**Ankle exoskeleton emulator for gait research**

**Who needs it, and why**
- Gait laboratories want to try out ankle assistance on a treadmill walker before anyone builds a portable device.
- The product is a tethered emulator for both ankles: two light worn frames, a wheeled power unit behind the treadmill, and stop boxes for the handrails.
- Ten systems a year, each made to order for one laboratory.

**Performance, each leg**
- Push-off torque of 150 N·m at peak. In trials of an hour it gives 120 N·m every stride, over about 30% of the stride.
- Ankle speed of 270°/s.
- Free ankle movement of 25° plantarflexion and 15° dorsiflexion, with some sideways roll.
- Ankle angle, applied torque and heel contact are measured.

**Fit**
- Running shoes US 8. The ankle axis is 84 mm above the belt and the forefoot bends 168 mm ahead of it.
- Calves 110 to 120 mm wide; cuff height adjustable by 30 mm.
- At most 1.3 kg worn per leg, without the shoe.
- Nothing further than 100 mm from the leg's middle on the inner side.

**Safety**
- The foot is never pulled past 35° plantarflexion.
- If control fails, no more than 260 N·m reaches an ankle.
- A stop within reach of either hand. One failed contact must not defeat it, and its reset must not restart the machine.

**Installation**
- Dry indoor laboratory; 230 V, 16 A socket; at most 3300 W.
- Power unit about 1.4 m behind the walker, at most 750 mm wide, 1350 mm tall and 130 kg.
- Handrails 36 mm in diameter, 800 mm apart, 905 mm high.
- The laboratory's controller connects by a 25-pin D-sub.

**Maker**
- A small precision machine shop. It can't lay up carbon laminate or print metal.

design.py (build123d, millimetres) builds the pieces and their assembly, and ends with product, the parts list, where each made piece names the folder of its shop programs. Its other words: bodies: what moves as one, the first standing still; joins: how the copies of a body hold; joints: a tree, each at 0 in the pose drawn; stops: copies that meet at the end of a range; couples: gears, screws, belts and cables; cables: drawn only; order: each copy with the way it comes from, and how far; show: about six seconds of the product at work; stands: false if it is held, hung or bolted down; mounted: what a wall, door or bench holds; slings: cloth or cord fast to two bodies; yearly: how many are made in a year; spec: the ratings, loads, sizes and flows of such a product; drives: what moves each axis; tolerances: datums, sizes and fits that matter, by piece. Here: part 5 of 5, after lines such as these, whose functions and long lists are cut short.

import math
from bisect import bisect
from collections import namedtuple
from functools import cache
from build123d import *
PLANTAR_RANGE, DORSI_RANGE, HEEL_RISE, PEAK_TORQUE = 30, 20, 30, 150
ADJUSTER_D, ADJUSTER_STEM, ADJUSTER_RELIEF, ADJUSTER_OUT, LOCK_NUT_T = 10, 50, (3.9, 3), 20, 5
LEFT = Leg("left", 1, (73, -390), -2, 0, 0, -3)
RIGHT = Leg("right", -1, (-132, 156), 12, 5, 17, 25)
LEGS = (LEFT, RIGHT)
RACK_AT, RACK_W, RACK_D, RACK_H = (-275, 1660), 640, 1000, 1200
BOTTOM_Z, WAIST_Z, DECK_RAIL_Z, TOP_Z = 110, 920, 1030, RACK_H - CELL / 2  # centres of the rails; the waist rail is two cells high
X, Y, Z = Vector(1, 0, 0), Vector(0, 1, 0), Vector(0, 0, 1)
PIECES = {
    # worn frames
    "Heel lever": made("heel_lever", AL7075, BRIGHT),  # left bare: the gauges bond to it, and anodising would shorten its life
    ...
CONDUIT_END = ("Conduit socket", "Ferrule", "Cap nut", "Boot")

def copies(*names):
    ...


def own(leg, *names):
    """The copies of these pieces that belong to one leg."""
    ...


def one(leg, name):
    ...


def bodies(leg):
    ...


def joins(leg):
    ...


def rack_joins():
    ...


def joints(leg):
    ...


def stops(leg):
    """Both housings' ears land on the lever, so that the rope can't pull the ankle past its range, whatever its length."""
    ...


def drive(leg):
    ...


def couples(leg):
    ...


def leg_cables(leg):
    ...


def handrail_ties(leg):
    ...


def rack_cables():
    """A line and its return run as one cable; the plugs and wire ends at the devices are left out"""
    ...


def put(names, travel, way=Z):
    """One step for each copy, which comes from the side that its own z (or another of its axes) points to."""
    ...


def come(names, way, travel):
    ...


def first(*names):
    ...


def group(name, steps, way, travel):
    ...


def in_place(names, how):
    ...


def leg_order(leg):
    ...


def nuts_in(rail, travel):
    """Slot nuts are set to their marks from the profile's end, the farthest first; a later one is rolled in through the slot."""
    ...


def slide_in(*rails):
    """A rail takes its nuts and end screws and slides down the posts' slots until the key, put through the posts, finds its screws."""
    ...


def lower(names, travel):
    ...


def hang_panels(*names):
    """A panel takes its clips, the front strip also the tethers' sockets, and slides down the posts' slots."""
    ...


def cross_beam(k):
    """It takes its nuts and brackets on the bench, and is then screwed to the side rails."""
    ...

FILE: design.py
def actuator_order(leg):
    def mine(*names):
        return own(leg, *names)

    steps = first(*mine("Gearbox", "Gearbox input", "Gearbox output")) + come(mine("Motor", "Motor rotor"), -Z, 60) + put(mine("Motor screw"), 35) + put(mine("Hub screw"), 90)
    steps += put(mine("Motor plate"), 70) + put(mine("Gearbox screw"), 30) + put(mine("Drum key"), 15, X)
    steps += group(f"{leg.name} drum with pin", first(*mine("Drum")) + put(mine("Stop pin"), 45), Z, 60) + put(mine("Drum washer", "Drum screw"), 25) + in_place(mine("Drum knot"), "tied")
    cap = first(*mine("Guard cap")) + put(mine("Limit switch"), 15, -Z) + put(mine("Limit switch screw"), 20)
    steps += put(mine("Rope keeper", "Guard post", "Guard band"), 70) + group(f"{leg.name} cap", cap, Z, 20) + put(mine("Guard screw"), 20)
    return group(f"{leg.name} actuator", steps, Z, 450)


DIN_DEVICES = copies("Breaker", "Terminal block", "Power supply", "Safety relay", "Bridge conditioner")


def rack_order():
    def level(k):
        return [*copies("End rail")[2 * k:][:2], *copies("Side rail")[2 * k:][:2]]

    steps = []
    for k, post in enumerate(copies("Post")):
        foot = put([copies("Foot plate")[k], *copies("Foot plate screw")[2 * k:][:2]], 30) + put([copies("Caster")[k]], 20, -Z)
        steps += group(f"{post} on its caster", first(post) + foot + nuts_in(post, RACK_H), Z, 50)
    steps += slide_in(*level(0)) + put(copies("Frame earth lug", "Frame earth screw"), 20) + lower(copies("Floor"), RACK_H - BOTTOM_Z)
    steps += hang_panels("Front panel", "Side panel") + slide_in(*copies("End waist rail", "Side waist rail"))
    gear = (first("Mounting plate-1") + put(copies("Wiring duct", "Duct screw"), 90) + put(copies("Servo drive", "Mains filter", "Gear screw", "Top hat rail", "Top hat screw") + DIN_DEVICES, 90)
            + put(copies("Board spacer", "Interface board", "Board screw") + ["Earth lug-1", "Plate earth screw-1"], 20))
    steps += group("switchgear", gear, Z, RACK_H) + put(copies("Mounting plate screw"), 25)
    steps += hang_panels("Front strip", "Rear strip", "Side strip") + slide_in(*level(1)) + cross_beam(0) + cross_beam(1)
    steps += actuator_order(LEFT) + actuator_order(RIGHT) + put(copies("Motor plate screw"), 25)
    steps += put(copies("Deck"), 200) + put(copies("Deck washer", "Deck screw"), 20) + slide_in(*level(2)) + cross_beam(2)
    steps += put(copies("Post cap", "Post cap screw", "Anchor plate", "Anchor screw"), 20)
    for adjuster, nut in zip(copies("Rope adjuster"), copies("Adjuster nut")):
        steps += group(f"{adjuster} with nut", first(adjuster) + put([nut], ADJUSTER_STEM, -Z), -Y, ADJUSTER_STEM)
    steps += put([copy for name in CONDUIT_END for copy in copies(name)[2:]], 35)
    for k, bar in enumerate(copies("Tether bar")):
        fittings = [copies(name)[k] for name in ("Tether gusset", "Gusset screw", "Hanger washer", "Hanger screw")] + copies("Bar cap")[2 * k:][:2]
        steps += group(f"{bar} with gusset", first(bar) + lower(copies("Gusset nut")[k::2][::-1], 220) + put(fittings, 15), -Y, 30)
    rear = (first("Rear panel-1") + put(copies("Mains gland", "Gland nut", "Isolator", "Reset button", "Switch nut"), 65) + put(copies("Controller socket", "Stop socket", "Fan"), 30, -Z)
            + put(copies("Socket nut")[2:] + copies("Jack post", "Fan screw", "Fan nut") + ["Earth screw-1", "Earth lug-2", "Earth nut-1"], 40))
    return steps + put(copies("Bar screw"), 35) + group("rear panel", rear, Y, 100) + put(copies("Rear panel screw"), 20) + lower(copies("Mains plug"), 50)


def stop_order(leg):
    steps = come(own(leg, "Handrail", "Handrail cap"), Z, 50)
    for half, liner, way in zip(own(leg, "Clamp saddle", "Clamp cap"), own(leg, "Clamp liner"), (Z, -Z)):
        steps += group(f"{half} with liner", first(half) + come([liner], -way, 25), way, 30)
    box = own(leg, "stop base", "stop lid", "stop outlet", "stop switch", "stop button") + copies("Second button") * (leg is LEFT)
    return steps + come(box, Z, 30) + put(own(leg, "Clamp screw"), 50)


def for_both(function):
    return [item for leg in LEGS for item in function(leg)]


def stance(left, right):
    """Joint values for each leg's (heel rise, plantarflexion), both measured from standing."""
    return {name: value for leg, (heel, ankle) in zip(LEGS, (left, right))
            for name, value in ((f"{leg.name} toe", heel - leg.heel), (f"{leg.name} ankle", ankle + leg.lean - leg.heel))}


product = {
    "name": "Bilateral tethered ankle exoskeleton emulator",
    "yearly": 10,
    "pieces": PIECES,
    "bodies": {"rack": ["Post-1"], **bodies(LEFT), **bodies(RIGHT)},
    "joins": [*for_both(joins), *rack_joins()],
    "joints": for_both(joints),
    "stops": for_both(stops),
    "couples": for_both(couples),
    "slings": [[one(leg, "toe tape"), "rack", f"{leg.name} foot"] for leg in LEGS],
    "drives": [drive(leg) for leg in LEGS],
    "cables": [*for_both(leg_cables), *rack_cables(), *for_both(handrail_ties)],
    "order": [*rack_order(), *for_both(leg_order), *for_both(stop_order), *put(copies("Tether plug", "Stop plug"), 20)],
    "show": [{"move": stance((0, -8), (30, 22)), "seconds": 1}, {"move": stance((6, -16), (0, 10)), "seconds": 1}, {"move": stance((30, 22), (0, -8)), "seconds": 1},
             {"move": stance((0, 10), (6, -16)), "seconds": 1}, {"move": stance((0, -8), (30, 22)), "seconds": 1}, {"move": stance((0, 3), (17, -8)), "seconds": 1}],
    "tolerances": {"together": [["Heel lever", "Toe strut"], ["Bridge", "Shank strut"]]},
    "stands": False,
    # Only the handrails are bolted down: the rack stands free on its casters, and the wearer's weight holds the toe plates
    "mounted": copies("Caster", "Toe plate", "Handrail"),
    "spec": {"grams": 110000, "volts": 230, "watts": 3300, "loads": [{"joint": f"{leg.name} ankle", "newton_metres": PEAK_TORQUE} for leg in LEGS]},
}
